Subject: Bar gripper with slide for our loader

Hello,

We build bar loaders. Each one needs a guided pneumatic slide carrying a two-jaw parallel gripper. It reaches forward, grips a bar or tube, pulls it along its axis, lets go and returns. We need 60 units a year.

The slide's stroke is 101.6 mm at 200 mm/s, without hammering at the ends. The jaws travel 25.4 mm in total. Bars are 14 to 28 mm in diameter and weigh up to 3 kg, with 100 N of drag. Tooth marks don't matter. At 6 bar each jaw must push with 300 N, measured where the finger bolts on. Supply can reach 8 bar.

The unit bolts to a pad 90 mm long, with four M8 threads at 37 mm across by 54 mm along, and two 8 mm dowels 48 mm apart across its middle. The space beyond both ends of the pad is open. The bar's axis lies 205 mm above the pad, within 2 mm. Its sideways position varies by 10 mm between loaders and is set on site.

Retracted, the unit may be 470 mm long, 270 mm wide and 260 mm high, and weigh 12 kg.

It works in oil mist, scale and chips, for half a million cycles a year, inside our guard. Wearing grip faces must be replaceable. Our hoses have 7/16-20 flare nuts and our sensor leads M12 plugs, 24 V DC. We need both slide ends reported, and may add jaw switches later. On a stop, our valves vent the slide and hold the grip pressure.

We aim to pay about 4,500 euros each. We know that you mill, turn, grind, weld and bend sheet, and buy in castings, forgings, extrusions, mouldings, heat treatment and plating.

Regards,
Loader engineering

# The design

**What a bar 205 mm above the pad does to the slide**

The high bar line sets the loads. The guide rods' axis lies 25 mm above the pad, so the bar is 179.5 mm above the rods. The 100 N drag tips the carriage with 100 × 0.1795 = 18 N m. With the slide out, about 6.5 kg of plates and gripper hang 220 mm ahead of the guide's middle, and the 3 kg bar, counted at the jaws, 258 mm ahead. That adds 14 + 8 = 22 N m in the same direction.

The worst grip loads come at 8 bar: 710 N on each finger, and 640 N along the bar if the slide stalls.

**Layouts weighed**

| Choice | Taken | Alternative | Why it loses |
|---|---|---|---|
| Guide | Two rods moving through a fixed block | Fixed rods, travelling carriage | A 96 mm carriage with 101.6 mm of travel needs 198 mm between supports; the pad has 90 |
| Bearings | Sintered bronze bushes | Ball bushes or profile rails | They cost more and need better protection from scale |
| Slide drive | Own cylinder, screwed on behind the block | Catalogue ISO 15552 cylinder | Its upper front screws would lie 25.25 mm above the rods, outside the 50 mm high block, so it needs a flange plate |
| Jaw drive | One upright piston and a wedge | One piston per jaw | 534 N at 6 bar needs a 34 mm bore per jaw, which doesn't fit beside a 42.5 mm deep jaw slot in a 54 mm head; the jaws also need gearing to stay in step |
| Gripper body | Aluminium | Steel | Head and cylinder hold about 0.46 litre of metal: 2.4 kg more, which breaks the 12 kg limit |

**Guide and slide cylinder**

The bushes' centres are 58 mm apart along each rod. The 40 N m gives 40 / 0.058 = 690 N at each end, shared by two rods. That is 345 / (25 × 30) = 0.5 MPa on a bush. Friction at 0.15 is 2 × 690 × 0.15 = 207 N.

The pull needs 100 N of drag, 207 N of friction and about 23 N to bring 11.5 kg to 200 mm/s within 10 mm: 330 N. Pulling uses the rod side. A 32 mm bore with a 12 mm rod gives 691 mm² × 0.6 = 415 N. The 85 N left must cover seals, wipers and exhaust pressure. A 25 mm bore with the same rod gives 227 N and fails.

The 25 mm rods bend by about 0.1 mm at the bar under 40 N m. Rods of 16 mm would bend six times as much.

The rods are 100 mm apart. The right one fits its seat in the tool plate. The left one has 0.3 mm of float there and is tightened once it lies in its bushes, so an error in centre distance doesn't bind the slide. The piston rod pushes through a coupling with 0.5 mm of float each way. Its flange is held between the tool plate and the adapter plate.

At each end a 16 mm plunger enters an O-ring and the trapped air leaves past a needle. A ball check lets air back for the return.

**Wedge, jaws and grip**

A 40 mm piston gives 1,257 mm² × 0.6 = 754 N. The cam's slots lean 35.2° from upright, so 18 mm of piston travel moves each jaw 12.7 mm. Force per jaw is 754 × 18 / (2 × 12.7) = 534 N before friction. A 32 mm piston gives 342 N, which leaves only 42 N for all friction. Slots at 25° would push harder but need 27 mm of travel, and so a taller cylinder and head.

The bar is 97 mm above the drive pins. With a large bar the jaw's lower ribs bear over about 60 mm, so each end carries 1.6 times the grip force. At 0.15 friction, 534 N falls to about 360 N. After cam and seals I estimate 260 N at the inserts, still to be tested.

Two inserts form a 90° V opposite a flat one. With 260 N on the flat one, each V insert carries 184 N, 628 N in all. Holding 100 N of drag then needs a friction coefficient of 0.16, and the teeth should give more.

Two M8 screws hold the gripper. At 20 N m each pulls about 20 / (0.2 × 0.008) = 12.5 kN, which would close the jaw slot. They therefore bear on sleeves that pass freely through the front wall and the jaws and clamp only the rear wall.

**Setting the bar line**

Each finger has a slotted foot, keyed by an 11.85 mm tenon so that it can shift but not twist. Together the fingers move the bar line over 14.6 mm.

**Pieces at 60 a year**

This volume pays for no patterns or dies, so everything comes from plate, bar, tube or sheet.

| Pieces | Material | Process |
|---|---|---|
| Bearing block, tool plate, adapter plate, gripper head, slot cover, gripper cylinder | Aluminium 6061-T6, anodised | Milled; the gripper's bore turned and honed |
| Cylinder head and cap | Aluminium 6061-T6, anodised | Turned and milled |
| Barrel | Aluminium 6063-T6 | Drawn tube, faced |
| Slide piston, gripper piston | Aluminium 6061-T6 | Turned |
| Guide rods | Hardened shaft steel | Faced, tapped, ground |
| Piston rod, tie rods, coupling, stop collar, mounting sleeves | Steel C45 | Turned or threaded; piston rod hard chromed |
| Wedge cam, master jaws | 16MnCr5 | Milled, case hardened, ground |
| Fingers | 42CrMo4, nickel | Milled |
| Toothed inserts | Tool steel O1 | Milled, hardened, back ground |
| Gland | Phosphor bronze | Turned |
| Cushion sleeve, nut and needles; pin keepers | Brass C360 | Turned |
| Sensor spacer | S235 | Milled |
| Sensor bar; name plate | S355; aluminium 5052-H32 | Laser cut |

The processes shape the parts. The block's guide bores and cylinder bore are cut in one set-up. The gripper's bore has a run-out groove for the hone. One jaw drawing serves both sides, and one insert serves three seats.

**Bought parts, air and signals**

Bushes, wipers, O-rings, guide rings, drive pins, screws, fittings and sensors are bought. The ports are G1/8 with 7/16-20 flare fittings, and a flow control sets the closing speed. Two M18 inductive sensors with M12 plugs read a collar on the right guide rod across 1.5 mm. The gripper's piston carries a magnet, and its aluminium cylinder has a pocket for later switches. Hoses and leads belong to the loader.

**Assembly and service**

1. Press bushes and wipers into the block. Build the slide cylinder and screw it on from behind.
2. Fix the right rod in the tool plate and slide it in. Add the left rod, coupling, collar and adapter plate.
3. Lower the cam into the head, then add cover, jaws, sleeves, gland, piston and cylinder. Pins and keepers go in from behind with the jaws open.
4. Mount the gripper, set the fingers on a gauge bar, and add the sensors.

One M4 screw releases a worn insert.

**Check against the brief**

- Strokes 101.6 and 25.4 mm: met; the barrel leaves 101.6 mm, the cam 2 × 12.7 mm.
- Bars 14 to 28 mm: met; the fingers take 12 to 31 mm.
- 300 N per jaw: to be tested; 534 N before friction. The guide leaves about 460 N at the finger's seat, so cam and seals may take 160 N.
- 3 kg and 100 N of drag: to be tested; the slide has 415 N against 330 N plus seals.
- 200 mm/s with soft ends: to be tested.
- Pad and bar height: met; screws at 37 × 54 mm, dowels at 48 mm, bar at 204.5 mm against 205 ± 2.
- Sideways setting of 10 mm: met, 14.6 mm.
- Size: met. Length is 421 mm of 470 and height 232 mm of 260. Width is 224 mm, or 238 mm with the bar line fully shifted, of 270.
- Mass: met, with little to spare. I specify 10.4 kg, but the pieces add up to about 11.3 kg (2.8 fixed, 8.5 moving) of 12, so my figure must be corrected.
- Hoses, plugs and slide signals: met; 7/16-20 flares, M12 plugs, and a 1.5 mm gap for sensors that reach 5 mm.
- Later jaw switches: to be tested; magnet and pocket are there.
- Oil mist, scale and chips: to be tested. The rods have wipers; the jaw slot has none and may need air at its plugged purge port.
- 8 bar: the barrel holds, at 0.8 × 32 / (2 × 3) = 4 MPa. Fingers and jaws must still be worked out.
- Half a million cycles a year: to be tested; the slide's seals run 102 km. Replaceable grip faces: met.
- Holding grip on a stop: to be tested with the loader's valves; the unit has no lock of its own.
- 4,500 euros: not costed; quotes must come before release. Bronze bushes, stock material and shared parts serve it.

**Weak spots still open**

- Friction takes about half the jaw force, mostly because of the long fingers; more grip needs a larger piston.
- The bar's centre moves 1.4 mm sideways between 14 and 28 mm bars; I must ask the buyer if that will do.
- The sensor bar is a cantilever: a 100 N tug on the rear plug stresses it to about 180 MPa, half its yield.
- Tool plate and block close to 3 mm, a pinch point that relies on the loader's guard. The buyer must confirm that it keeps hands out.

design.py (build123d, millimetres) builds the pieces and their assembly, and ends with product, the parts list, where each made piece names the folder of its shop programs. Its other words: bodies: what moves as one, the first standing still; joins: how the copies of a body hold; joints: a tree, each at 0 in the pose drawn; flexible: thin and springy; stops: copies that meet at the end of a range; loops: pins that close a linkage; cables: drawn only; order: each copy with the way it comes from, and how far; show: about six seconds of the product at work; stands: false if it is held, hung or bolted down; mounted: what a wall, door or bench holds; along: threaded on before the wire is fixed; part_of: the larger machine; yearly: how many are made in a year; spec: the ratings, loads, sizes and flows of such a product; drives: what moves each axis; tools: tool points with their payload. Part 1 of 2:

FILE: design.py
"""Guided pneumatic slide, 101.6 stroke, with a wedge-driven parallel gripper, 25.4 stroke."""

from math import atan2, cos, radians, sin, tan
from typing import NamedTuple

from build123d import *


TOP, BOTTOM, FRONT, BACK, LEFT, RIGHT = (0, 0, 1), (0, 0, -1), (0, -1, 0), (0, 1, 0), (-1, 0, 0), (1, 0, 0)
STANDING, HANGING = (Align.CENTER, Align.CENTER, Align.MIN), (Align.CENTER, Align.CENTER, Align.MAX)
SIDES = (-1, 1)


class Holes(NamedTuple):
    """Equal holes that enter the face looking toward side. kind: drilled, tapped, reamed or bored."""

    side: tuple
    at: list
    d: float
    depth: float
    kind: str = "drilled"
    through: bool = False
    counterbore: tuple = (0, 0)
    onward: tuple = (0, 0)  # a smaller drilling that runs on: diameter, depth


class DowelSlot(NamedTuple):
    """The slot that takes the second dowel of a pair. It points at the first, so their distance needn't agree."""

    side: tuple
    ends: list
    width: float
    depth: float


class Seal(NamedTuple):
    """An O-ring, and the diameter and width of its groove."""

    bore: float
    cord: float
    root: float
    width: float


# Standards
G18, PORT_DEPTH = 9.73, 9.5  # G1/8 port, ISO 1179-1
PITCH = {2: 0.4, 3: 0.5, 4: 0.7, 5: 0.8, 6: 1, 8: 1.25, 10: 1.5, G18: 0.907}
TAP_DRILL = {2: 1.6, 3: 2.5, 4: 3.3, 5: 4.2, 6: 5, 8: 6.8, 10: 8.5, G18: 8.8}
CAP_HEAD = {4: (7, 3), 5: (8.5, 4), 6: (10, 5), 8: (13, 6), 10: (16, 8)}  # ISO 4762: head, key
DRILL_POINT = 140
TAP_RUN_OUT = 1.6  # pitches drilled past a blind thread
REAM_STOCK, REAM_RUN_OUT = 0.2, 1
LEAD_IN, SMALL_LEAD_IN = 0.5, 0.3
SLIP = 0.04  # play of a located or guided part, off the shaft
DOWEL_SLOT_RUN, DOWEL_SLOT_PLAY = 1, 0.02  # along the line of the two dowels, and across it
EDGE_R = 1.5
PISTON_PLAY, RING_PLAY, RING_SLIT = 0.4, 0.1, 1.5  # each piston runs on a slit acetal ring

# O-rings, NBR, fitted with pneumatic grease; running ones are squeezed 10 to 12%, fixed ones up to 25%
PISTON_40_RING, PISTON_32_RING, ROD_RING = Seal(34.5, 3, 34.6, 4), Seal(26.5, 3, 26.6, 4), Seal(12, 2, 15.5, 2.8)
CUSHION_RING = SHANK_RING = Seal(16, 2, 19.5, 2.8)
BARREL_RING, GLAND_RING, NECK_RING = Seal(29, 2, 29, 2.8), Seal(39, 2, 39, 2.8), Seal(10, 1.5, 12.4, 2.8)
RAMP_L, RAMP_SLOPE = 2, tan(radians(20))  # lead-in that an O-ring passes, ISO 3601-2


def hole_and_slot(side, places, d, depth, through=False):
    """What goes over two pressed dowels: a reamed hole at the last place and a slot at the first."""
    second, first = (Vector(p) for p in places)
    run = (first - second).normalized() * DOWEL_SLOT_RUN / 2
    return Holes(side, places[1:], d, depth, "reamed", through), DowelSlot(side, [tuple(second + s * run) for s in SIDES], d + DOWEL_SLOT_PLAY, depth)


# Strokes
SLIDE_STROKE = 101.6
JAW_STROKE = 12.7
CAM_STROKE = 18

# Gripper cylinder; origin under its axis
BODY_W, BODY_H, BODY_CHAMFER = 58, 84, 1.2
BODY_Y = BODY_W / 2
GRIP_BORE, GRIP_FLOOR = 40, 20  # honed to Ra 0.4
RUN_OUT_D, RUN_OUT_L = 40.6, 3  # for the hone
GLAND_SEAT_D, GLAND_SEAT_Z = 42, 57.5  # the opening port ends in this wider part, so the piston seal passes clear of it
SUMP_D, SUMP_FLOOR = 20, 7
GLAND_FLANGE_D, GLAND_FLANGE_T = 46, 4
POCKET_W, POCKET_Z, POCKET_R, POCKET_WALL_R = 37, (10, 72), 2, 25
POCKET_DEPTH = 9  # flat lands beside the convex floor
BODY_SCREW_XY = [(sx * 18, sy * 20) for sx in SIDES for sy in SIDES]
BODY_DOWEL_XY = [(s * 24.5, s * 13) for s in SIDES]
BODY_DOWEL, BODY_DOWEL_PRESS = (4, 10), 0.01
CLOSE_PORT, OPEN_PORT = (-BODY_W / 2, -3, 14), (-BODY_W / 2, 0, 63)
BODY_SUMP = Holes(TOP, [(0, 0, GRIP_FLOOR)], SUMP_D, GRIP_FLOOR - SUMP_FLOOR - 2)
BODY_THREADS = Holes(TOP, [(x, y, BODY_H) for x, y in BODY_SCREW_XY], 5, 8.8, "tapped")
BODY_DOWELS = Holes(TOP, [(x, y, BODY_H) for x, y in BODY_DOWEL_XY], BODY_DOWEL[0] - BODY_DOWEL_PRESS, 6, "reamed")
BODY_CLOSE_PORT = Holes(LEFT, [CLOSE_PORT], G18, PORT_DEPTH, "tapped", onward=(5, 22))
BODY_OPEN_PORT = Holes(LEFT, [OPEN_PORT], G18, PORT_DEPTH, "tapped", True)
BODY_LID_THREADS = Holes(FRONT, [(0, -BODY_W / 2, z) for z in (5.5, 76.5)], 3, 5, "tapped")
BODY_LEAD_HOLES = Holes(RIGHT, [(BODY_W / 2, -20.5, z) for z in (19, 57)], 5, 11)
BODY_SWITCH_HOLE = Holes(RIGHT, [(BODY_W / 2, -23, 47.5)], 4, 11)
BODY_DRAIN = Holes(BOTTOM, [(10.5, -25.5, 0)], 3, 11)

# Gripper head; origin in the middle of its underside
HEAD_L, HEAD_H, HEAD_CHAMFER = 147, 54, 1
SLOT_FLOOR, NECK_W, RIB_W, RIB_H = 11.5, 21, 32, 6.5
RIB_Z = (0, 26.5)  # undersides of the ribs, from the slot's floor
GUIDE_PLAY, FLANK_PLAY = 0.1, 0.4  # of the faces that bear, and of those that stand clear
CAM_WINDOW = (54, 18, 3.5)  # length, width, corner
MOUNT_X, MOUNT_Z, MOUNT_SINK = 36.5, 28, 13
HEAD_WALL = (BODY_W - NECK_W) / 2
# The mounting screws (20 N m) bear on sleeves that pass freely through the front wall and the jaws, so they clamp the rear wall only
SLEEVE_D, SLEEVE_BORE, SLEEVE_PLAY = 14, 8.4, 0.1
SLEEVE_L = HEAD_WALL - MOUNT_SINK + NECK_W
MOUNT_DOWEL, MOUNT_DOWEL_PRESS, MOUNT_DOWEL_Z = (6, 16), 0.02, 6
PIN, PIN_PLAY = (8, 20), 0.03  # the drive pin floats in its jaw, between the slot's walls
PIN_THREAD = Holes(TOP, [(0, 0, PIN[1])], 5, 8, "tapped", onward=(TAP_DRILL[5], 12))  # of ISO 8735, to draw it out from behind
PIN_X, PIN_Z = 8, 14  # in the closed jaw
KEEPER_HEAD, KEEPER_NOSE, KEEPER_PLAY = (10, 4.7), (8.5, 2.3), 0.1  # diameter, length; shuts the pin's way in, and a body screw stands behind it
KEEPER_THREAD = Holes(TOP, [(0, 0, KEEPER_HEAD[1])], 4, KEEPER_HEAD[1] + KEEPER_NOSE[1], "tapped", True)  # to draw it out
COVER_SCREW_Z = SLOT_FLOOR + RIB_Z[1] + RIB_H / 2
PURGE_X, PURGE_Z = -63, 5.5
HEAD_MOUNT = Holes(FRONT, [(s * MOUNT_X, -BODY_W / 2, MOUNT_Z) for s in SIDES], SLEEVE_D, HEAD_WALL, through=True, counterbore=(15, MOUNT_SINK))
HEAD_GREASE = Holes(FRONT, [(0, -BODY_W / 2, MOUNT_Z)], 5, HEAD_WALL, "tapped", True, (10, 5.5))
HEAD_PURGE = Holes(FRONT, [(PURGE_X, -BODY_W / 2, PURGE_Z)], 4, 13.5, "tapped", counterbore=(7.5, 4.2), onward=(3, 31))
HEAD_PURGE_RISER = Holes(TOP, [(PURGE_X, 0, SLOT_FLOOR)], 4, SLOT_FLOOR - PURGE_Z)
HEAD_SCREWS = Holes(TOP, [(x, y, HEAD_H) for x, y in BODY_SCREW_XY], 5.5, HEAD_H, through=True, counterbore=(10, 6.5))
HEAD_REAR_MOUNT = Holes(BACK, [(s * MOUNT_X, BODY_W / 2, MOUNT_Z) for s in SIDES], SLEEVE_BORE, HEAD_WALL, through=True)
HEAD_MOUNT_DOWEL, HEAD_MOUNT_SLOT = hole_and_slot(BACK, [(s * MOUNT_X, BODY_W / 2, MOUNT_DOWEL_Z) for s in SIDES], MOUNT_DOWEL[0], 8)
HEAD_PIN_ACCESS = Holes(BACK, [(s * (PIN_X + JAW_STROKE), BODY_W / 2, SLOT_FLOOR + PIN_Z) for s in SIDES], KEEPER_NOSE[0], HEAD_WALL, through=True, counterbore=(KEEPER_HEAD[0], 16.5))
HEAD_COVER_SCREW = Holes(BACK, [(0, BODY_W / 2, COVER_SCREW_Z)], 4.5, (BODY_W - RIB_W) / 2, through=True, counterbore=(8, 5))
HEAD_BODY_DOWEL, HEAD_BODY_SLOT = hole_and_slot(BOTTOM, [(x, y, 0) for x, y in BODY_DOWEL_XY], BODY_DOWEL[0], 5)

# Master jaw; origin under the gripper's axis with the jaw closed
JAW_X, JAW_H = (0.5, HEAD_L / 2), 44
JAW_NECK_W = 19.6  # the ribs' root radii stay clear of the slot's edges
RIB_RAMP_L, RIB_RAMP_SLOPE, RIB_BLEND_R = 3, tan(radians(10)), 20  # crowned inner end of the lower ribs, which carry the fingers' moment
TENON_W, TENON_PLAY, TENON_H, TENON_X = 12, 0.15, 3, (32, JAW_X[1])  # keys the finger
JAW_STEP_X, JAW_STEP_Z = 21, 26  # the fork passes under the slot cover
CAM_T = 10
FORK_W, FORK_END = CAM_T + FLANK_PLAY, 30.5
JAW_SLOT_W = SLEEVE_D + 1
FINGER_SCREW_X = (45.5, 64)
ROOT_R = 0.5  # against cracks in the quench
JAW_THREADS = Holes(TOP, [(x, 0, JAW_H + TENON_H) for x in FINGER_SCREW_X], 8, 16, "tapped")
JAW_PIN_BORES = [Holes((0, s, 0), [(PIN_X, s * JAW_NECK_W / 2, PIN_Z)], PIN[0] + PIN_PLAY, JAW_NECK_W / 2, "bored", True) for s in SIDES]
JAW_END_HOLES = Holes(RIGHT, [(JAW_X[1], 0, z) for z in (7.5, 26.5)], 8, 14)

# Slot cover; origin on the slot's floor
COVER_L, COVER_CHANNEL_W, COVER_ROOF = 40, 13, 2
COVER_H = HEAD_H - SLOT_FLOOR
COVER_THREAD = Holes(BACK, [(0, (RIB_W - GUIDE_PLAY) / 2, COVER_SCREW_Z - SLOT_FLOOR)], 4, (RIB_W - GUIDE_PLAY - COVER_CHANNEL_W) / 2, "tapped", True)

# Wedge cam, in one piece with its shank, which takes the side force when one jaw touches first; origin between the slots' lower ends
CAM_RIM, CAM_WAIST, SHANK_D = 8, 13, 16
CAM_SHOULDER = PIN_Z + 0.5  # the shank stays under the jaws
CAM_SLOT_W, CAM_OVERRUN = PIN[0] + 0.15, 0.4
CAM_ANGLE = atan2(JAW_STROKE, CAM_STROKE)
CAM_Z = BODY_H + SLOT_FLOOR + PIN_Z - CAM_STROKE

# Gripper piston and gland
GRIP_PISTON_H, SHANK_SINK = 18, 8
GRIP_GUIDE_RING, GRIP_GUIDE_RING_Z, GRIP_PISTON_SEAL_Z = (37, 5), 8.6, 14.5
MAGNET_RING, MAGNET_D, MAGNET_Z = (31, 3), 39, 3.1  # read by switches in the pocket
SHANK_SEAL_Z = GRIP_PISTON_H - SHANK_SINK / 2
SHANK_END = GRIP_FLOOR + GRIP_PISTON_H - SHANK_SINK - CAM_Z
SHANK_THREAD = Holes(BOTTOM, [(0, 0, SHANK_END)], 6, 14, "tapped")
GLAND_Z = GRIP_FLOOR + GRIP_PISTON_H + CAM_STROKE
GLAND_H = BODY_H - GLAND_Z
GLAND_NOSE_D, GLAND_NOSE_L, GLAND_BORE = 30, 12, SHANK_D + 0.03
GLAND_RECESS_D, GLAND_RECESS_FLOOR = 32, 20.5
GLAND_SHANK_SEAL_Z, GLAND_SEAL_Z = 4.5, 17

# Fingers, set for bar of 12 to 31; origin under the inner face, on the jaw's centre line
FINGER_H, FINGER_Y, FINGER_R = 92.5, (-34, -9), 1
FOOT_W, FOOT_T, FOOT_FILLET = 29, 20, 5.5
FLAT_W, FLAT_FOOT_L, FLAT_X = 29.5, 94, -9
VEE_W, VEE_FOOT_L, VEE_X = 35, 91.5, 19.5
FOOT_SLOT_W, FOOT_SLOT_L = 9, 41
FLAT_SLOT_X, VEE_SLOT_X = -47.5, 51
FOOT_GROOVE_DEPTH = TENON_H + 0.3  # the jaw's tenon runs in it as far as the screws run in the slot
FOOT_GROOVE_L = FOOT_SLOT_L - (FINGER_SCREW_X[1] - FINGER_SCREW_X[0]) + TENON_X[1] - TENON_X[0]
FOOT_GROOVE_SHIFT = (sum(TENON_X) - sum(FINGER_SCREW_X)) / 2
FINGER_Z = BODY_H + SLOT_FLOOR + JAW_H
GRIP_Z = 67
INSERT_W, INSERT_T, INSERT_CHAMFER = 20, 10, 0.7
TEETH, TOOTH_H = 6, 1.5
INSERT_HOLE = Holes(TOP, [(0, 0, INSERT_T)], 4.5, INSERT_T, through=True, counterbore=(7.5, 6.5))
INSERT_Y = FINGER_Y[0] + INSERT_W / 2
SEAT_W = INSERT_W + 0.1
FLAT_SEAT = (-8, INSERT_Y, GRIP_Z)
VEE_SEAT_X, VEE_ANGLE = 11.6, 45
VEE_NORMALS = [(-cos(radians(VEE_ANGLE)), 0, -s * sin(radians(VEE_ANGLE))) for s in SIDES]
VEE_SEATS = [(VEE_SEAT_X, INSERT_Y, GRIP_Z + s * SEAT_W * sin(radians(VEE_ANGLE))) for s in SIDES]
FLAT_THREAD = Holes(RIGHT, [FLAT_SEAT], 4, 10, "tapped")
FLAT_TOOLING_HOLE = Holes(FRONT, [(-14.5, FINGER_Y[0], 42)], 3, 1)
VEE_THREADS = [Holes(n, [p], 4, 10, "tapped", onward=(TAP_DRILL[4], run)) for n, p, run in zip(VEE_NORMALS, VEE_SEATS, (36, 19))]
VEE_TOOLING_HOLE = Holes(FRONT, [(22.5, FINGER_Y[0], GRIP_Z - 1)], 3.5, FINGER_Y[1] - FINGER_Y[0], through=True)
WASHER = (8.4, 18, 2)
LOCK_WASHER = (8.1, 14.8, 2)

# Adapter plate, tool plate and bearing block; origin on the front face, midway between the guide rods
SLIDE_W, SLIDE_H, SLIDE_Z = 148, 50, 27
SHAFT_D, SHAFT_X, SHAFT_L = 25, 50, 254
SHAFT_SINK = 16
CYLINDER_RISE = 9
ADAPTER_T, TOOL_PLATE_T, PLATE_GAP, BLOCK_L = 20, 32, 3, 96
ADAPTER_Y = BODY_W
TOOL_PLATE_Y = ADAPTER_Y + ADAPTER_T
BLOCK_Y = TOOL_PLATE_Y + TOOL_PLATE_T + PLATE_GAP
ADAPTER_SLOPE = 20
ADAPTER_NECK_W, ADAPTER_TOP = 92, 104
PLATE_SCREW_XZ = [(sx * 64, sz * 15) for sx in SIDES for sz in SIDES]
PLATE_DOWEL_XZ = [(s * 40.5, -15) for s in SIDES]
PLATE_DOWEL, PLATE_DOWEL_PRESS = (8, 30), 0.02
ADAPTER_HEAD_Z = BODY_H - SLIDE_Z
ADAPTER_SCREWS = Holes(FRONT, [(x, 0, z) for x, z in PLATE_SCREW_XZ], 9, ADAPTER_T, through=True, counterbore=(14.5, 9))
ADAPTER_DOWEL, ADAPTER_SLOT = hole_and_slot(FRONT, [(x, 0, z) for x, z in PLATE_DOWEL_XZ], PLATE_DOWEL[0], ADAPTER_T, True)  # the slot lies behind the flow control
ADAPTER_THREADS = Holes(FRONT, [(s * MOUNT_X, 0, ADAPTER_HEAD_Z + MOUNT_Z) for s in SIDES], 8, ADAPTER_T, "tapped", True)
ADAPTER_MOUNT_DOWELS = Holes(FRONT, [(s * MOUNT_X, 0, ADAPTER_HEAD_Z + MOUNT_DOWEL_Z) for s in SIDES], MOUNT_DOWEL[0] - MOUNT_DOWEL_PRESS, 9, "reamed")
COUPLING_D, COUPLING_FLANGE_D, COUPLING_FLANGE_T, COUPLING_FLOAT = 16, 24, 6, 1
COUPLING_END_PLAY = 0.15
COUPLING_PINS = Holes(BOTTOM, [(s * 9, 0, 0) for s in SIDES], 3, 3.5)  # for a pin spanner
PLATE_THREADS = Holes(FRONT, [(x, 0, z) for x, z in PLATE_SCREW_XZ], 8, 16, "tapped")
PLATE_DOWELS = Holes(FRONT, [(x, 0, z) for x, z in PLATE_DOWEL_XZ], PLATE_DOWEL[0] - PLATE_DOWEL_PRESS, 11, "reamed")
PLATE_SHAFT_SCREWS = Holes(FRONT, [(s * SHAFT_X, 0, 0) for s in SIDES], 11, TOOL_PLATE_T - SHAFT_SINK, through=True, counterbore=(18, 10.5))
PLATE_COUPLING = Holes(FRONT, [(0, 0, CYLINDER_RISE)], COUPLING_D + COUPLING_FLOAT, TOOL_PLATE_T, through=True, counterbore=(COUPLING_FLANGE_D + COUPLING_FLOAT, COUPLING_FLANGE_T))
SHAFT_FLOAT = 0.3  # the right rod is located; the left one finds its bushes, and is screwed tight with the slide retracted
PLATE_SHAFT_SEATS = [Holes(BACK, [(s * SHAFT_X, TOOL_PLATE_T, 0)], d, SHAFT_SINK, "bored") for s, d in zip(SIDES, (SHAFT_D + SHAFT_FLOAT, SHAFT_D))]
PLATE_SET_SCREW = Holes(RIGHT, [(SLIDE_W / 2, 21, 0)], 5, SLIDE_W / 2 - SHAFT_X - SHAFT_D / 2 + 0.5, "tapped", True)
SHAFT_THREAD = Holes(BOTTOM, [(0, 0, 0)], 10, 17, "tapped")
SHAFT_Y = TOOL_PLATE_Y + TOOL_PLATE_T - SHAFT_SINK
GUIDE_BUSH, GUIDE_BUSH_PRESS = (32, 30), 0.05  # ISO 2795 bush, pressed in on a mandrel that leaves it H7
WIPER_T, WIPER_PRESS = 4, 0.15
PILOT_D, PILOT_L = 22, 11
EAR_SCREW, EAR_R, EAR_T, EAR_ROOT_R = (27.5, 9.5), 5, 8, 3.5  # the cylinder's head is screwed on by an ear at each side
CYLINDER_SCREW_XZ = [(sx * EAR_SCREW[0], sz * EAR_SCREW[1]) for sx in SIDES for sz in SIDES]  # from the cylinder's axis
NAME_PLATE, NAME_PLATE_Y = (62, 45, 0.5), 34
NAME_PLATE_SCREWS = [(sy * 27, sz * 19) for sy in SIDES for sz in SIDES]
SPACER_T, SPACER_L, SPACER_SCREW_Y = 12, 29, 22
SPACER_Y = BLOCK_L - SPACER_L
SPACER_SCREW_Z = [s * 18 for s in SIDES]
BLOCK_GUIDES = Holes(FRONT, [(s * SHAFT_X, 0, 0) for s in SIDES], GUIDE_BUSH[0], BLOCK_L, "bored", True)
BLOCK_ROD_BORE = Holes(FRONT, [(0, 0, CYLINDER_RISE)], PILOT_D, BLOCK_L, "bored", True)
BLOCK_CYLINDER_THREADS = Holes(BACK, [(x, BLOCK_L, CYLINDER_RISE + z) for x, z in CYLINDER_SCREW_XZ], 5, 13.5, "tapped")
BLOCK_MOUNT = Holes(TOP, [(sx * 18.5, BLOCK_L / 2 + sy * 27, SLIDE_H / 2) for sx in SIDES for sy in SIDES], 9, SLIDE_H, through=True, counterbore=(14.5, 8.5))  # for M8 ISO 4762
BLOCK_DOWELS = Holes(TOP, [(s * 24, BLOCK_L / 2, SLIDE_H / 2) for s in SIDES], 8, SLIDE_H, "reamed", True)  # for 8 ISO 2338 dowels in the machine's pad
BLOCK_SPACER_THREADS = Holes(RIGHT, [(SLIDE_W / 2, SPACER_Y + SPACER_SCREW_Y, z) for z in SPACER_SCREW_Z], 5, 11, "tapped")
BLOCK_PLATE_HOLES = Holes(RIGHT, [(SLIDE_W / 2, NAME_PLATE_Y + y, z) for y, z in NAME_PLATE_SCREWS], 2, 5.2, "tapped")

# Stop collar, sensor spacer and sensor bar; the stroke is fixed: the collar sits at the rod's end as the sensors' target, and stops only an uncoupled carriage
COLLAR_D, COLLAR_W, COLLAR_Y, COLLAR_SLIT = 48, 18, 330, 1.5
COLLAR_SCREW_R, COLLAR_SEAT_X = 18, 5
COLLAR_THREAD = Holes(RIGHT, [(COLLAR_SEAT_X, -COLLAR_SCREW_R, COLLAR_W / 2)], 5, 23.5, "tapped", True)
COLLAR_CLEARANCE, COLLAR_HEAD_D = 5.5, 9.5
BAR_L, BAR_H, BAR_T, BAR_NOTCH_D = 200, 46, 4, 6.6
BAR_SCREW_Y, BAR_SCREW_PITCH = 12, 19
BAR_SCREW_Z = [BAR_H / 2 - k * BAR_SCREW_PITCH for k in (1, 2)]
BAR_SENSOR_Y = (52, 166)
SPACER_SCREWS = Holes(RIGHT, [(SPACER_T, SPACER_SCREW_Y, z) for z in SPACER_SCREW_Z], 5.5, SPACER_T, through=True, counterbore=(9.5, 5.5))
SPACER_THREADS = Holes(RIGHT, [(SPACER_T, BAR_SCREW_Y, z) for z in BAR_SCREW_Z], 5, SPACER_T, "tapped", True)
SENSOR_D, SENSOR_BARREL_L, SENSOR_L, SENSOR_GAP = 18, 28, 45, 1.5  # M18 x 1 with an M12 plug, IEC 60947-5-2
SENSOR_NUT, SENSOR_WASHER = (24, 4), (18.2, 26, 1.2)
BAR_HOLE_D, BAR_SLOT_W = 5.5, 18.5
SENSOR_TRIM = 6  # each sensor's slot, under its washer, sets its switch point

# Slide cylinder; the caps' origin is on the barrel's seat, with the port toward +y
BORE, BARREL_D = 32, 38  # cylinder tube, H11 inside
CAP_W, CAP_R, CYLINDER_HEAD_L, CYLINDER_CAP_L = 45, 4, 34, 21
TIE_SQUARE, TIE_D, TIE_SINK, TIE_PROUD, TIE_THREAD_L = 32.5, 6, 10, 6, 12  # bolt square of ISO 15552, 32 bore
SPIGOT_L, SPIGOT_PLAY = 7, 0.1
PISTON_L, GUIDE_RING = 30, (29, 8)
PISTON_HUB_D, PISTON_HUB_H = 22, 1  # only the hub meets the cap, so the bypasses stay open
PISTON_SEAL_Z, GUIDE_RING_Z = 8, 20
CUSHION_D, CUSHION_BORE, CUSHION_SLEEVE_L, CUSHION_NUT_L, CUSHION_TAPER = 16, 16.5, 16, 18, (1, 3)
CUSHION_DEPTH, CUSHION_SEAL_Z = 24, 3.5
CUSHION_SOCKET = (10.1, 4.5)  # for a 10 key, 10 N m, so the nut is round where it meets the seal
ROD_D, ROD_BORE, ROD_SEAL_Z = 12, 12.2, -22
ROD_CHROME = 0.02  # a side, on the running length
ROD_GROUND_D = ROD_D - SLIP - 2 * ROD_CHROME  # under the chrome, so the plated rod keeps its play in the bush
ROD_NOSE, ROD_FLATS = (11, 12), 9  # the spanner flats lie on a nose that passes clear of seal and wiper
ROD_BUSH, ROD_BUSH_PRESS, ROD_WIPER_T = (16, 15), 0.04, 3  # the bush is pressed in on a mandrel that leaves it H7
NECK_D, ROD_PITCH, ROD_END_L, ROD_END_SINK, NECK_THREAD_L, ROD_RELIEF = 10, 1.25, 24, 16, 13, (8.2, 2.5)  # M10 x 1.25 rod end of ISO 15552
BARREL_L = SLIDE_STROKE + PISTON_L + 2 * SPIGOT_L
CYLINDER_Z = SLIDE_Z + CYLINDER_RISE
BARREL_Y = BLOCK_Y + BLOCK_L + CYLINDER_HEAD_L
CAP_Y = BARREL_Y + BARREL_L
PISTON_Y = CAP_Y - SPIGOT_L - PISTON_L
PISTON_ROD_Y = TOOL_PLATE_Y + TOOL_PLATE_T - ROD_END_SINK
ROD_SHOULDER = PISTON_Y - CUSHION_SLEEVE_L - PISTON_ROD_Y
PISTON_ROD_L = ROD_SHOULDER + CUSHION_SLEEVE_L + PISTON_L + NECK_THREAD_L
TIE_L = TIE_SINK + BARREL_L + CYLINDER_CAP_L + TIE_PROUD
TIE_XY = [(sx * TIE_SQUARE / 2, sy * TIE_SQUARE / 2) for sx in SIDES for sy in SIDES]
PORT_Z, NEEDLE_Z, BYPASS_X = -13, -6, 12.2
NEEDLE_D, NEEDLE_L = 5, 20
NEEDLE_FLATS = (4, 3)  # for a spanner from above, since a guide rod stands before the head's needle
NEEDLE_TIP_X = 9.45  # half a turn off its seat
NEEDLE_CONE, NEEDLE_STEM = (1, 2.5), (3, 6.5)  # diameter at the tip and length; diameter and end
CHECK_BALL, CHECK_BALL_X = 3, 11.45  # on its seat
CAP_PORT = Holes(BACK, [(0, CAP_W / 2, PORT_Z)], G18, PORT_DEPTH, "tapped", onward=(5, 16))
CAP_VALVES = [Holes((s, 0, 0), [(s * CAP_W / 2, 0, NEEDLE_Z)], NEEDLE_D, 10.5, "tapped", onward=(2, 15.5)) for s in SIDES]  # needle at +x, ball check at -x
CAP_BYPASSES = Holes(TOP, [(s * BYPASS_X, 0, SPIGOT_L) for s in SIDES], 2, SPIGOT_L - NEEDLE_Z)
CAP_TIE_HOLES = Holes(TOP, [(x, y, 0) for x, y in TIE_XY], 6.6, CYLINDER_CAP_L, through=True)
CYLINDER_HEAD_TIES = Holes(TOP, [(x, y, 0) for x, y in TIE_XY], TIE_D, TIE_SINK + 1.6, "tapped")
CYLINDER_HEAD_MOUNT = Holes(BOTTOM, [(x, y, -CYLINDER_HEAD_L) for x, y in CYLINDER_SCREW_XZ], 5.5, EAR_T, through=True)

# Air fittings: G1/8 studs of ISO 1179, 7/16-20 flare ends of SAE J514
STUD_G18_L, FLARE_D, FLARE_L, AIR_WAY = 8, 11.1, 14, 4.4
ELBOW_W, ELBOW_H, ELBOW_REACH = 13, 23, 24
EXTENSION, THROTTLE_BODY, THROTTLE_OUTLET = (19, 16), (17, 13), (12, 16.5)
THROTTLE_LEAN, THROTTLE_ELBOW_TURN = 28, 15
THROTTLE_GLAND = (6, 3.5)  # thread of the needle's gland


def pose(origin, axis=TOP, x=None):
    """The place at origin whose z runs along axis."""
    return Plane(origin, x_dir=x, z_dir=axis).location


def step(point, way, distance):
    return tuple(p + w * distance for p, w in zip(point, way))


def core_size(h):
    """Diameter and depth of the drilling that a hole starts from."""
    if h.kind == "tapped":
        return TAP_DRILL[h.d], h.depth + (0 if h.through else TAP_RUN_OUT * PITCH[h.d])
    if h.kind == "reamed":
        return round(h.d - REAM_STOCK, 1), h.depth + (0 if h.through else REAM_RUN_OUT)
    return h.d, h.depth


def point_length(d):
    return d / 2 / tan(radians(DRILL_POINT / 2))


def drilling(d, depth, pointed=True):
    Cylinder(d / 2, depth, align=HANGING, mode=Mode.SUBTRACT)
    if pointed:
        with Locations((0, 0, -depth)):
            Cone(0, d / 2, point_length(d), align=HANGING, mode=Mode.SUBTRACT)


def holes(*patterns):
    for h in patterns:
        with Locations(*[pose(p, h.side) for p in h.at]):
            drilling(*core_size(h), pointed=not h.through and h.kind != "bored")
            if h.kind in ("tapped", "reamed"):
                drilling(h.d, h.depth, pointed=False)
            if h.kind in ("reamed", "bored"):
                Cone(h.d / 2 - LEAD_IN, h.d / 2 + LEAD_IN, 2 * LEAD_IN, align=HANGING, mode=Mode.SUBTRACT)
            if h.counterbore[0]:
                drilling(*h.counterbore, pointed=False)
            if h.onward[0]:
                drilling(*h.onward)


def dowel_slots(*slots):
    for slot in slots:
        a, b = (Vector(end) for end in slot.ends)
        with BuildSketch(Plane((a + b) / 2, x_dir=b - a, z_dir=slot.side)) as sketch:
            SlotCenterToCenter(DOWEL_SLOT_RUN, slot.width)
        extrude(sketch.sketch, slot.depth, dir=-Vector(slot.side), mode=Mode.SUBTRACT)
        mouth = faces().sort_by(Axis((0, 0, 0), slot.side))[-1].inner_wires().sort_by_distance(a)[0]
        chamfer(mouth.edges(), LEAD_IN)


def outline(corners):
    """A face from corners (u, v) or (u, v, radius)."""
    with BuildSketch() as sketch:
        Polygon(*[c[:2] for c in corners], align=None)
        for u, v, r in [c for c in corners if len(c) == 3]:
            fillet(sketch.vertices().sort_by_distance((u, v, 0))[0], r)
    return sketch.sketch


def mirrored(half):
    """The whole outline from its half at +u."""
    return half + [(-c[0], *c[1:]) for c in reversed(half)]


def turned(profile, mode=Mode.ADD):
    """Revolves a half section of (diameter, z) about z."""
    revolve(Plane.XZ * outline([(d / 2, z) for d, z in profile]), Axis.Z, mode=mode)


def groove(d_in, d_out, z, width):
    turned_ring = Plane.XZ * Pos((d_in + d_out) / 4, z) * outline([(s * (d_out - d_in) / 4, t * width / 2) for s, t in ((-1, -1), (1, -1), (1, 1), (-1, 1))])
    revolve(turned_ring, Axis.Z, mode=Mode.SUBTRACT)


def outer_seal_groove(ring, z):
    groove(ring.root, ring.root + 4 * ring.cord, z, ring.width)


def inner_seal_groove(ring, z):
    groove(ring.bore - 1, ring.root, z, ring.width)


def ring_groove_width(ring):
    return ring[1] + 2 * RING_PLAY


def chamfered(d, z0, z1, size=LEAD_IN):
    """Section of a diameter with a chamfer at each end; a negative size makes it a bore."""
    way = abs(size) if z1 > z0 else -abs(size)
    return [(d - 2 * size, z0), (d, z0 + way), (d, z1 - way), (d - 2 * size, z1)]


def ramped(d, z, way, side=1, length=RAMP_L):
    """Section of an O-ring's lead-in, from the end z along way (1 or -1) to the diameter d; side is -1 for a bore."""
    return [(d - 2 * side * length * RAMP_SLOPE, z), (d, z + way * length)]


def flats(across, z0, z1):
    with Locations(*[(0, s * (across / 2 + 5), z0) for s in SIDES]):
        Box(2 * across, 10, z1 - z0, align=STANDING, mode=Mode.SUBTRACT)


def guide_section(ribs, top, play=0):
    """Corners (y, z) of the double T in which the jaws run, from its lowest rib up, with the play taken off."""
    neck, tip, half = (NECK_W - play) / 2, (RIB_W - play) / 2, []
    for z in ribs:
        low, high = z + play / 2, z + RIB_H - play / 2
        half += [(neck, low)] * bool(half) + [(tip, low), (tip, high), (neck, high)]
    return mirrored(half + [(neck, top)])


def rounded_rectangle(w, h, r):
    return mirrored([(w / 2, -h / 2, r), (w / 2, h / 2, r)])


# Gripper

GRIP_BORE_TOP = GLAND_SEAT_Z - (GLAND_SEAT_D - GRIP_BORE) / 2 / RAMP_SLOPE
BODY_MOUTH = [*chamfered(GLAND_FLANGE_D, BODY_H, 0, -LEAD_IN)[:2], (GLAND_FLANGE_D, BODY_H - GLAND_FLANGE_T), *ramped(GLAND_SEAT_D, BODY_H - GLAND_FLANGE_T, -1, -1), (GLAND_SEAT_D, GLAND_SEAT_Z)]
BODY_RUN_OUT = [(GRIP_BORE, GRIP_FLOOR + RUN_OUT_L + (RUN_OUT_D - GRIP_BORE) / 2 / RAMP_SLOPE), (RUN_OUT_D, GRIP_FLOOR + RUN_OUT_L), (RUN_OUT_D, GRIP_FLOOR)]


def make_gripper_cylinder():
    with BuildPart() as part:
        Box(BODY_W, BODY_W, BODY_H, align=STANDING)
        chamfer(part.edges().filter_by(Axis.Z), BODY_CHAMFER)
        with BuildSketch(Plane.XZ.offset(BODY_W / 2)):  # switch pocket
            with Locations((0, sum(POCKET_Z) / 2)):
                RectangleRounded(POCKET_W, POCKET_Z[1] - POCKET_Z[0], POCKET_R)
        extrude(amount=-POCKET_DEPTH, mode=Mode.SUBTRACT)
        Cylinder(POCKET_WALL_R, BODY_H, align=STANDING)  # the bore's wall stands in the pocket
        turned([(0, BODY_H), *BODY_MOUTH, (GRIP_BORE, GRIP_BORE_TOP), *BODY_RUN_OUT, (0, GRIP_FLOOR)], Mode.SUBTRACT)
        holes(BODY_SUMP, BODY_THREADS, BODY_DOWELS)
        holes(BODY_CLOSE_PORT, BODY_OPEN_PORT)
        holes(BODY_LID_THREADS, BODY_LEAD_HOLES, BODY_SWITCH_HOLE, BODY_DRAIN)
    return part.part


HEAD_OUTLINE = [(x, z + HEAD_H / 2, r) for x, z, r in rounded_rectangle(HEAD_L, HEAD_H, EDGE_R)]


def make_gripper_head():
    with BuildPart() as part:
        extrude(Plane.XZ * outline(HEAD_OUTLINE), BODY_W / 2, both=True)
        chamfer(part.faces().sort_by(Axis.Y)[0].edges(), HEAD_CHAMFER)
        extrude(Plane.YZ * Pos(0, SLOT_FLOOR) * outline(guide_section(RIB_Z, HEAD_H)), HEAD_L, both=True, mode=Mode.SUBTRACT)
        with BuildSketch():
            RectangleRounded(*CAM_WINDOW)
        extrude(amount=SLOT_FLOOR, mode=Mode.SUBTRACT)
        holes(HEAD_MOUNT, HEAD_GREASE, HEAD_PURGE, HEAD_PURGE_RISER, HEAD_SCREWS)
        holes(HEAD_REAR_MOUNT, HEAD_MOUNT_DOWEL, HEAD_PIN_ACCESS, HEAD_COVER_SCREW, HEAD_BODY_DOWEL)
        dowel_slots(HEAD_MOUNT_SLOT, HEAD_BODY_SLOT)
    return part.part


JAW_RIB_W = RIB_W - GUIDE_PLAY
LOW_RIB_TOP = RIB_H - GUIDE_PLAY
HIGH_RIB_Z = (RIB_Z[1] + FLANK_PLAY / 2, RIB_Z[1] + RIB_H - FLANK_PLAY / 2)
LOW_RIB = [(JAW_X[0], 0), (JAW_X[1], 0), (JAW_X[1], LOW_RIB_TOP), (JAW_X[0] + RIB_RAMP_L, LOW_RIB_TOP, RIB_BLEND_R), (JAW_X[0], LOW_RIB_TOP - RIB_RAMP_L * RIB_RAMP_SLOPE)]
JAW_SLOT = [(MOUNT_X - JAW_STROKE, MOUNT_Z - SLOT_FLOOR), (MOUNT_X, MOUNT_Z - SLOT_FLOOR)]


def jaw_bar(x, width, z):
    with Locations((sum(x) / 2, 0, z[0])):
        return Box(x[1] - x[0], width, z[1] - z[0], align=STANDING)


def make_master_jaw():
    with BuildPart() as part:
        jaw_bar(JAW_X, JAW_NECK_W, (0, JAW_H))
        jaw_bar(JAW_X, JAW_RIB_W, HIGH_RIB_Z)
        extrude(Plane.XZ * outline(LOW_RIB), JAW_RIB_W / 2, both=True)
        neck_edges = part.edges().filter_by(lambda e: abs(abs(e.center().Y) - JAW_NECK_W / 2) < 0.01)
        fillet((neck_edges - neck_edges.filter_by(Axis.Z)).filter_by_position(Axis.Z, 1, JAW_H - 1), ROOT_R)
        with BuildSketch(Plane.XZ):
            with Locations((0, JAW_STEP_Z)):
                RectangleRounded(2 * JAW_STEP_X, JAW_H, ROOT_R, align=(Align.CENTER, Align.MIN))
        extrude(amount=RIB_W, both=True, mode=Mode.SUBTRACT)
        leading = part.edges().filter_by_position(Axis.X, 0, JAW_STEP_X + ROOT_R)
        chamfer(leading.filter_by(Axis.Z).filter_by(lambda e: abs(e.center().Y) > NECK_W / 2) + leading.filter_by(Axis.Y).group_by(Axis.Z)[0], LEAD_IN)
        jaw_bar(TENON_X, TENON_W - TENON_PLAY, (JAW_H, JAW_H + TENON_H))
        chamfer(part.faces().sort_by(Axis.Z)[-1].edges().filter_by(Axis.X), LEAD_IN)
        seat_edges = part.edges().filter_by_position(Axis.Z, JAW_H - 0.01, JAW_H + 0.01).filter_by_position(Axis.Y, -TENON_W / 2, TENON_W / 2)
        fillet(seat_edges.filter_by_position(Axis.X, TENON_X[0] - 1, TENON_X[1] - 1), ROOT_R)
        with BuildSketch():
            RectangleRounded(2 * FORK_END, FORK_W, ROOT_R)
        extrude(amount=JAW_H, mode=Mode.SUBTRACT)
        with BuildSketch(Plane.XZ):
            SlotCenterPoint((MOUNT_X - JAW_STROKE / 2, JAW_SLOT[1][1]), JAW_SLOT[1], JAW_SLOT_W)  # clears the mounting sleeve
        extrude(amount=RIB_W, both=True, mode=Mode.SUBTRACT)
        holes(*JAW_PIN_BORES, JAW_THREADS, JAW_END_HOLES)
    return part.part


KEEPER_OUTSIDE = [*chamfered(KEEPER_NOSE[0] - KEEPER_PLAY, -KEEPER_NOSE[1], 0)[:2], (KEEPER_NOSE[0] - KEEPER_PLAY, 0), *chamfered(KEEPER_HEAD[0] - KEEPER_PLAY, 0, KEEPER_HEAD[1], SMALL_LEAD_IN)]


def make_pin_keeper():
    with BuildPart() as part:
        turned([(0, -KEEPER_NOSE[1]), *KEEPER_OUTSIDE, (0, KEEPER_HEAD[1])])
        holes(KEEPER_THREAD)
    return part.part


COVER_SECTION = guide_section(RIB_Z[1:], COVER_H, GUIDE_PLAY)


def make_slot_cover():
    with BuildPart() as part:
        extrude(Plane.YZ * outline(COVER_SECTION), COVER_L / 2, both=True)
        Box(COVER_L, COVER_CHANNEL_W, COVER_H - COVER_ROOF, align=STANDING, mode=Mode.SUBTRACT)  # room for the cam
        holes(COVER_THREAD)
    return part.part


def cam_flank(z):
    return PIN_X + CAM_RIM / cos(CAM_ANGLE) + z * tan(CAM_ANGLE)


CAM_NECK = cam_flank(-CAM_WAIST)
CAM_OUTLINE = mirrored([(CAM_NECK, SHANK_END), (CAM_NECK, -CAM_WAIST, 8), (cam_flank(CAM_STROKE + CAM_RIM), CAM_STROKE + CAM_RIM, CAM_RIM)])
SHANK = [*ramped(SHANK_D - SLIP, SHANK_END, 1), (SHANK_D - SLIP, -CAM_SHOULDER)]
CAM_WAYS = [(s * sin(CAM_ANGLE), cos(CAM_ANGLE)) for s in SIDES]
CAM_SLOTS = [(step((s * PIN_X, 0), way, -CAM_OVERRUN), step((s * (PIN_X + JAW_STROKE), CAM_STROKE), way, CAM_OVERRUN)) for s, way in zip(SIDES, CAM_WAYS)]


def make_wedge_cam():
    with BuildPart() as part:
        extrude(Plane.XZ * outline(CAM_OUTLINE), SHANK_D / 2, both=True)
        with BuildSketch(Plane.YZ):  # thinned to run in the jaws' forks
            with Locations(*[(s * (CAM_T + SHANK_D) / 2, -CAM_SHOULDER) for s in SIDES]):
                RectangleRounded(SHANK_D, HEAD_H, ROOT_R, align=(Align.CENTER, Align.MIN))
        extrude(amount=BODY_W, both=True, mode=Mode.SUBTRACT)
        with BuildSketch(Plane.XZ):
            for low, high in CAM_SLOTS:
                SlotCenterPoint((Vector(low) + Vector(high)) / 2, high, CAM_SLOT_W)
        extrude(amount=CAM_T, both=True, mode=Mode.SUBTRACT)
        split(bisect_by=Plane.XY.offset(-CAM_SHOULDER))
        turned([(0, SHANK_END), *SHANK, (0, -CAM_SHOULDER)])
        holes(SHANK_THREAD)
    return part.part


GRIP_PISTON_OUTSIDE = chamfered(GRIP_BORE - PISTON_PLAY, 0, GRIP_PISTON_H)
GRIP_PISTON_HOLE = 6.6


def make_gripper_piston():
    with BuildPart() as part:
        turned([(GRIP_PISTON_HOLE, 0), *GRIP_PISTON_OUTSIDE, (GRIP_PISTON_HOLE, GRIP_PISTON_H)])
        holes(Holes(TOP, [(0, 0, GRIP_PISTON_H)], SHANK_D, SHANK_SINK, "bored"))
        outer_seal_groove(PISTON_40_RING, GRIP_PISTON_SEAL_Z)
        groove(GRIP_GUIDE_RING[0], GRIP_BORE, GRIP_GUIDE_RING_Z, ring_groove_width(GRIP_GUIDE_RING))
        groove(MAGNET_RING[0], GRIP_BORE, MAGNET_Z, ring_groove_width(MAGNET_RING))
        inner_seal_groove(SHANK_RING, SHANK_SEAL_Z)
    return part.part


GLAND_FLANGE_Z = GLAND_H - GLAND_FLANGE_T
GLAND_OUTSIDE = [*chamfered(GLAND_NOSE_D, 0, GLAND_NOSE_L)[:2], (GLAND_NOSE_D, GLAND_NOSE_L), *chamfered(GLAND_SEAT_D - SLIP, GLAND_NOSE_L, GLAND_H, 1)[:2], (GLAND_SEAT_D - SLIP, GLAND_FLANGE_Z),
                 *chamfered(GLAND_FLANGE_D - 0.2, GLAND_FLANGE_Z, GLAND_H, SMALL_LEAD_IN)]


def make_gland():
    with BuildPart() as part:
        turned([*GLAND_OUTSIDE, *chamfered(GLAND_BORE, GLAND_H, 0, -LEAD_IN)])
        with Locations((0, 0, GLAND_H)):  # room for the cam
            drilling(GLAND_RECESS_D, GLAND_H - GLAND_RECESS_FLOOR, pointed=False)
        outer_seal_groove(GLAND_RING, GLAND_SEAL_Z)
        inner_seal_groove(SHANK_RING, GLAND_SHANK_SEAL_Z)
    return part.part


def make_mounting_sleeve():
    with BuildPart() as part:
        turned([(SLEEVE_BORE, 0), *chamfered(SLEEVE_D - SLEEVE_PLAY, 0, SLEEVE_L, SMALL_LEAD_IN), (SLEEVE_BORE, SLEEVE_L)])
    return part.part


def finger_outline(side, width, foot):
    """Corners (x, z) of the L; side is the way that the foot points."""
    return [(0, 0, FINGER_R), (side * foot, 0, FINGER_R), (side * foot, FOOT_T, FINGER_R), (side * width, FOOT_T, FOOT_FILLET), (side * width, FINGER_H, FINGER_R), (0, FINGER_H, FINGER_R)]


def finger_blank(side, width, foot, slot_x):
    """An upright that stands in front of a slotted foot, with a groove in its sole."""
    extrude(Plane.XZ.offset(-FINGER_Y[0]) * outline(finger_outline(side, width, foot)), FOOT_W / 2 - FINGER_Y[0], dir=BACK)
    with Locations((0, FINGER_Y[1], FOOT_T)):
        Box(4 * foot, FOOT_W, FINGER_H, align=(Align.CENTER, Align.MIN, Align.MIN), mode=Mode.SUBTRACT)
    with Locations((side * (width + foot / 2), -FOOT_W / 2, 0)):
        Box(foot, FOOT_W, FINGER_H, align=(Align.CENTER, Align.MAX, Align.MIN), mode=Mode.SUBTRACT)
    with BuildSketch() as slot:
        with Locations((slot_x, 0)):
            SlotCenterToCenter(FOOT_SLOT_L, FOOT_SLOT_W)
    extrude(slot.sketch, FOOT_T, mode=Mode.SUBTRACT)
    with BuildSketch() as keyway:
        with Locations((slot_x + side * FOOT_GROOVE_SHIFT, 0)):
            SlotCenterToCenter(FOOT_GROOVE_L, TENON_W)
    extrude(keyway.sketch, FOOT_GROOVE_DEPTH, mode=Mode.SUBTRACT)
    chamfer(faces().sort_by(Axis.Z)[0].inner_wires()[0].edges(), LEAD_IN)


def insert_seat(seat, normal):
    with Locations(pose(seat, normal, BACK)):
        Box(2 * FOOT_W, SEAT_W, INSERT_T + INSERT_W, align=STANDING, mode=Mode.SUBTRACT)


def make_flat_finger():
    with BuildPart() as part:
        finger_blank(-1, FLAT_W, FLAT_FOOT_L, FLAT_SLOT_X)
        insert_seat(FLAT_SEAT, RIGHT)
        holes(FLAT_THREAD, FLAT_TOOLING_HOLE)
    return part.part


def make_vee_finger():
    with BuildPart() as part:
        finger_blank(1, VEE_W, VEE_FOOT_L, VEE_SLOT_X)
        for seat, normal in zip(VEE_SEATS, VEE_NORMALS):
            insert_seat(seat, normal)
        holes(*VEE_THREADS, VEE_TOOLING_HOLE)
    return part.part


TOOTH_GROOVES = [INSERT_W * (k / TEETH - 0.5) for k in range(TEETH + 1)]


def make_toothed_insert():
    with BuildPart() as part:
        Box(INSERT_W, INSERT_W, INSERT_T, align=STANDING)
        chamfer(part.faces().sort_by(Axis.Z)[0].edges(), INSERT_CHAMFER)
        for plane in (Plane.XZ, Plane.YZ):  # crossed 90 degree grooves leave pyramids
            with BuildSketch(plane):
                with Locations(*[(u, INSERT_T) for u in TOOTH_GROOVES]):
                    RegularPolygon(TOOTH_H, 4)
            extrude(amount=INSERT_W, both=True, mode=Mode.SUBTRACT)
        holes(INSERT_HOLE)
    return part.part


# Slide

ADAPTER_SHOULDER = SLIDE_H / 2 + (SLIDE_W - ADAPTER_NECK_W) / 2 * tan(radians(ADAPTER_SLOPE))
ADAPTER_OUTLINE = mirrored([(SLIDE_W / 2, -SLIDE_H / 2, EDGE_R), (SLIDE_W / 2, SLIDE_H / 2, EDGE_R), (ADAPTER_NECK_W / 2, ADAPTER_SHOULDER, 9), (ADAPTER_NECK_W / 2, ADAPTER_TOP, 6)])
SLIDE_OUTLINE = rounded_rectangle(SLIDE_W, SLIDE_H, LEAD_IN)


def make_adapter_plate():
    with BuildPart() as part:
        extrude(Plane.XZ * outline(ADAPTER_OUTLINE), ADAPTER_T, dir=BACK)
        holes(ADAPTER_SCREWS, ADAPTER_DOWEL, ADAPTER_MOUNT_DOWELS, ADAPTER_THREADS)
        dowel_slots(ADAPTER_SLOT)
    return part.part


def make_tool_plate():
    with BuildPart() as part:
        extrude(Plane.XZ * outline(SLIDE_OUTLINE), TOOL_PLATE_T, dir=BACK)
        holes(PLATE_THREADS, PLATE_DOWELS, PLATE_SHAFT_SCREWS, PLATE_COUPLING, *PLATE_SHAFT_SEATS, PLATE_SET_SCREW)
    return part.part


def make_bearing_block():
    with BuildPart() as part:
        Box(SLIDE_W, BLOCK_L, SLIDE_H, align=(Align.CENTER, Align.MIN, Align.CENTER))
        holes(BLOCK_GUIDES, BLOCK_ROD_BORE)
        chamfer(part.faces().sort_by(Axis.Y)[-1].edges().filter_by(GeomType.CIRCLE), LEAD_IN)
        holes(BLOCK_CYLINDER_THREADS, BLOCK_MOUNT, BLOCK_DOWELS, BLOCK_SPACER_THREADS, BLOCK_PLATE_HOLES)
    return part.part


NAME_PLATE_R, NAME_PLATE_HOLE_D = 2, 2.4


def make_name_plate():
    with BuildPart() as part:
        with BuildSketch():
            RectangleRounded(*NAME_PLATE[:2], NAME_PLATE_R)
            with Locations(*NAME_PLATE_SCREWS):
                Circle(NAME_PLATE_HOLE_D / 2, mode=Mode.SUBTRACT)
        extrude(amount=NAME_PLATE[2])
    return part.part


SHAFT_OUTSIDE = chamfered(SHAFT_D - SLIP, 0, SHAFT_L, 1)

def make_guide_rod():
    with BuildPart() as part:
        turned([(0, 0), *SHAFT_OUTSIDE, (0, SHAFT_L)])
        holes(SHAFT_THREAD)
    return part.part


COLLAR_OUTSIDE = chamfered(COLLAR_D, 0, COLLAR_W, 1)


def make_stop_collar():
    with BuildPart() as part:
        turned([*COLLAR_OUTSIDE, *chamfered(SHAFT_D, COLLAR_W, 0, -LEAD_IN)])
        holes(COLLAR_THREAD)
        with Locations(pose(COLLAR_THREAD.at[0], RIGHT)):
            drilling(COLLAR_CLEARANCE, COLLAR_SEAT_X, pointed=False)
        with BuildSketch(Plane.YZ.offset(COLLAR_SEAT_X)):  # open pocket for the head
            SlotCenterPoint((-COLLAR_D / 2, COLLAR_W / 2), (-COLLAR_SCREW_R, COLLAR_W / 2), COLLAR_HEAD_D)
        extrude(amount=COLLAR_D / 2, mode=Mode.SUBTRACT)
        Box(COLLAR_SLIT, COLLAR_D, COLLAR_W, align=(Align.CENTER, Align.MAX, Align.MIN), mode=Mode.SUBTRACT)
    return part.part


SPACER_OUTLINE = [(y + SPACER_L / 2, z, r) for y, z, r in rounded_rectangle(SPACER_L, SLIDE_H, FINGER_R)]


def make_sensor_spacer():
    with BuildPart() as part:
        extrude(Plane.YZ * outline(SPACER_OUTLINE), SPACER_T, dir=RIGHT)
        holes(SPACER_SCREWS, SPACER_THREADS)
    return part.part


def make_sensor_bar():
    with BuildPart() as part:
        with BuildSketch():
            RectangleRounded(BAR_L, BAR_H, FINGER_R, align=(Align.MIN, Align.CENTER))
            with Locations(*[(BAR_SCREW_Y, z) for z in BAR_SCREW_Z]):
                Circle(BAR_HOLE_D / 2, mode=Mode.SUBTRACT)
            with Locations((BAR_SCREW_Y, BAR_H / 2)):
                Circle(BAR_NOTCH_D / 2, mode=Mode.SUBTRACT)
            with Locations(*[(y, 0) for y in BAR_SENSOR_Y]):
                SlotCenterToCenter(SENSOR_TRIM, BAR_SLOT_W, mode=Mode.SUBTRACT)
        extrude(amount=BAR_T)
    return part.part


ROD_TAP_DRILL = 8.8
COUPLING_L = TOOL_PLATE_T + 0.3
COUPLING_THREAD_L = ROD_END_SINK + 3
COUPLING_OUTSIDE = [*chamfered(COUPLING_FLANGE_D, 0, COUPLING_FLANGE_T - COUPLING_END_PLAY), (COUPLING_D, COUPLING_FLANGE_T - COUPLING_END_PLAY), *chamfered(COUPLING_D, 0, COUPLING_L)[2:]]


def make_rod_coupling():
    with BuildPart() as part:
        turned([(ROD_TAP_DRILL, 0), *COUPLING_OUTSIDE, (ROD_TAP_DRILL, COUPLING_L)])
        with Locations((0, 0, COUPLING_L)):
            drilling(NECK_D, COUPLING_THREAD_L, pointed=False)
        holes(COUPLING_PINS)
    return part.part


# Slide cylinder

CAP_OUTLINE = rounded_rectangle(CAP_W, CAP_W, CAP_R)
SPIGOT = [(BORE - SPIGOT_PLAY, 0), *chamfered(BORE - SPIGOT_PLAY, 0, SPIGOT_L)[2:]]
SPIGOT_SEAL_Z = 4
CUSHION_POCKET = Holes(TOP, [(0, 0, SPIGOT_L)], CUSHION_BORE, CUSHION_DEPTH, "bored")


def end_cap(length):
    """What head and cap share: square, spigot, cushion pocket, port, needle and ball check."""
    extrude(outline(CAP_OUTLINE), length, dir=BOTTOM)
    turned([(0, 0), *SPIGOT, (0, SPIGOT_L)])
    outer_seal_groove(BARREL_RING, SPIGOT_SEAL_Z)
    holes(CUSHION_POCKET, CAP_PORT, *CAP_VALVES, CAP_BYPASSES)
    inner_seal_groove(CUSHION_RING, CUSHION_SEAL_Z)


PILOT_END = -CYLINDER_HEAD_L - PILOT_L
PILOT = [(PILOT_D - SLIP, -CYLINDER_HEAD_L), *chamfered(PILOT_D - SLIP, 0, PILOT_END)[2:]]
ROD_BUSH_SEAT = Holes(BOTTOM, [(0, 0, PILOT_END)], ROD_BUSH[0], ROD_BUSH[1] + ROD_WIPER_T, "bored")
EAR_X, EAR_Y = (u + EAR_R for u in EAR_SCREW)
EAR_CORNERS = [(CAP_W / 2, CAP_W / 2, CAP_R), (CAP_W / 2, EAR_Y, EAR_ROOT_R), (EAR_X, EAR_Y, EAR_R)]
EAR_OUTLINE = mirrored([(x, -y, r) for x, y, r in EAR_CORNERS] + EAR_CORNERS[::-1])


def make_cylinder_head():
    with BuildPart() as part:
        end_cap(CYLINDER_HEAD_L)
        extrude(Plane.XY.offset(-CYLINDER_HEAD_L) * outline(EAR_OUTLINE), EAR_T, dir=TOP)
        turned([(0, -CYLINDER_HEAD_L), *PILOT, (0, PILOT_END)])
        drilling(ROD_BORE, -PILOT_END, pointed=False)
        inner_seal_groove(ROD_RING, ROD_SEAL_Z)
        holes(ROD_BUSH_SEAT, CYLINDER_HEAD_TIES, CYLINDER_HEAD_MOUNT)
    return part.part


def make_cylinder_cap():
    with BuildPart() as part:
        end_cap(CYLINDER_CAP_L)
        holes(CAP_TIE_HOLES)
    return part.part


def make_barrel():
    with BuildPart() as part:
        turned([(BARREL_D, 0), (BARREL_D, BARREL_L), *ramped(BORE, BARREL_L, -1, -1), *ramped(BORE, 0, 1, -1)[::-1]])
    return part.part


TIE_OUTSIDE = chamfered(TIE_D, 0, TIE_L, 0.7)


def make_tie_rod():
    with BuildPart() as part:
        turned([(0, 0), *TIE_OUTSIDE, (0, TIE_L)])
    return part.part


ROD_NOSE_END = ROD_END_L + ROD_NOSE[1]
ROD_FRONT = [*chamfered(NECK_D, 0, ROD_END_L, 0.9)[:2], *chamfered(ROD_NOSE[0], ROD_END_L, ROD_NOSE_END)[:2], (ROD_NOSE[0], ROD_NOSE_END), (ROD_GROUND_D, ROD_NOSE_END + (ROD_GROUND_D - ROD_NOSE[0]) / 2 / RAMP_SLOPE)]
ROD_REAR = [(ROD_GROUND_D, ROD_SHOULDER), (NECK_D, ROD_SHOULDER), *chamfered(NECK_D, 0, PISTON_ROD_L, 0.9)[2:]]
NECK_END = PISTON_ROD_L - NECK_THREAD_L - ROD_RELIEF[1]
NECK_RAMP = ramped(NECK_D, NECK_END, -1)  # leads the neck seal up from the thread's relief, its edges polished round
ROD_UNDERCUT_D, ROD_UNDERCUT_W = 9.4, 2  # at the shoulder, so the cushion sleeve seats flat on it
ROD_UNDERCUT_Z = ROD_SHOULDER + ROD_UNDERCUT_W / 2
ROD_FLATS_Z, ROD_FLATS_W = ROD_END_L + 3, 8
ROD_CENTRE_D = 4  # for the tailstock


def make_piston_rod():
    with BuildPart() as part:
        turned([(0, 0), *ROD_FRONT, *ROD_REAR, (ROD_CENTRE_D, PISTON_ROD_L), (0, PISTON_ROD_L - ROD_CENTRE_D / 2)])
        groove(ROD_RELIEF[0], ROD_D, ROD_END_L - ROD_RELIEF[1] / 2, ROD_RELIEF[1])
        groove(ROD_UNDERCUT_D, ROD_D, ROD_UNDERCUT_Z, ROD_UNDERCUT_W)
        groove(ROD_RELIEF[0], ROD_D, NECK_END + ROD_RELIEF[1] / 2, ROD_RELIEF[1])
        turned([*NECK_RAMP, (NECK_D, NECK_END)], Mode.SUBTRACT)
        flats(ROD_FLATS, ROD_FLATS_Z, ROD_FLATS_Z + ROD_FLATS_W)
    return part.part


NECK_BORE = NECK_D + 0.05
PISTON_OUTSIDE = [(PISTON_HUB_D, 0), (PISTON_HUB_D, PISTON_HUB_H), *chamfered(BORE - PISTON_PLAY, PISTON_HUB_H, PISTON_L - PISTON_HUB_H), (PISTON_HUB_D, PISTON_L - PISTON_HUB_H), (PISTON_HUB_D, PISTON_L)]
NECK_SEAT_RAMP_L = 1  # its mouth is wider than the free ring
NECK_SEAL_SEAT = [*ramped(NECK_RING.root, 0, 1, -1, NECK_SEAT_RAMP_L), (NECK_RING.root, NECK_RING.width)]


def make_slide_piston():
    with BuildPart() as part:
        turned([(NECK_BORE, 0), *PISTON_OUTSIDE, (NECK_BORE, PISTON_L)])
        turned([(0, 0), *NECK_SEAL_SEAT, (0, NECK_RING.width)], Mode.SUBTRACT)
        outer_seal_groove(PISTON_32_RING, PISTON_SEAL_Z)
        groove(GUIDE_RING[0], BORE, GUIDE_RING_Z, ring_groove_width(GUIDE_RING))
    return part.part


def cushion_outside(length):
    """A plunger whose tapered tip, at +z, leads into the cushion seal."""
    return [(CUSHION_D, 0), (CUSHION_D, length - CUSHION_TAPER[1]), (CUSHION_D - 2 * CUSHION_TAPER[0], length)]
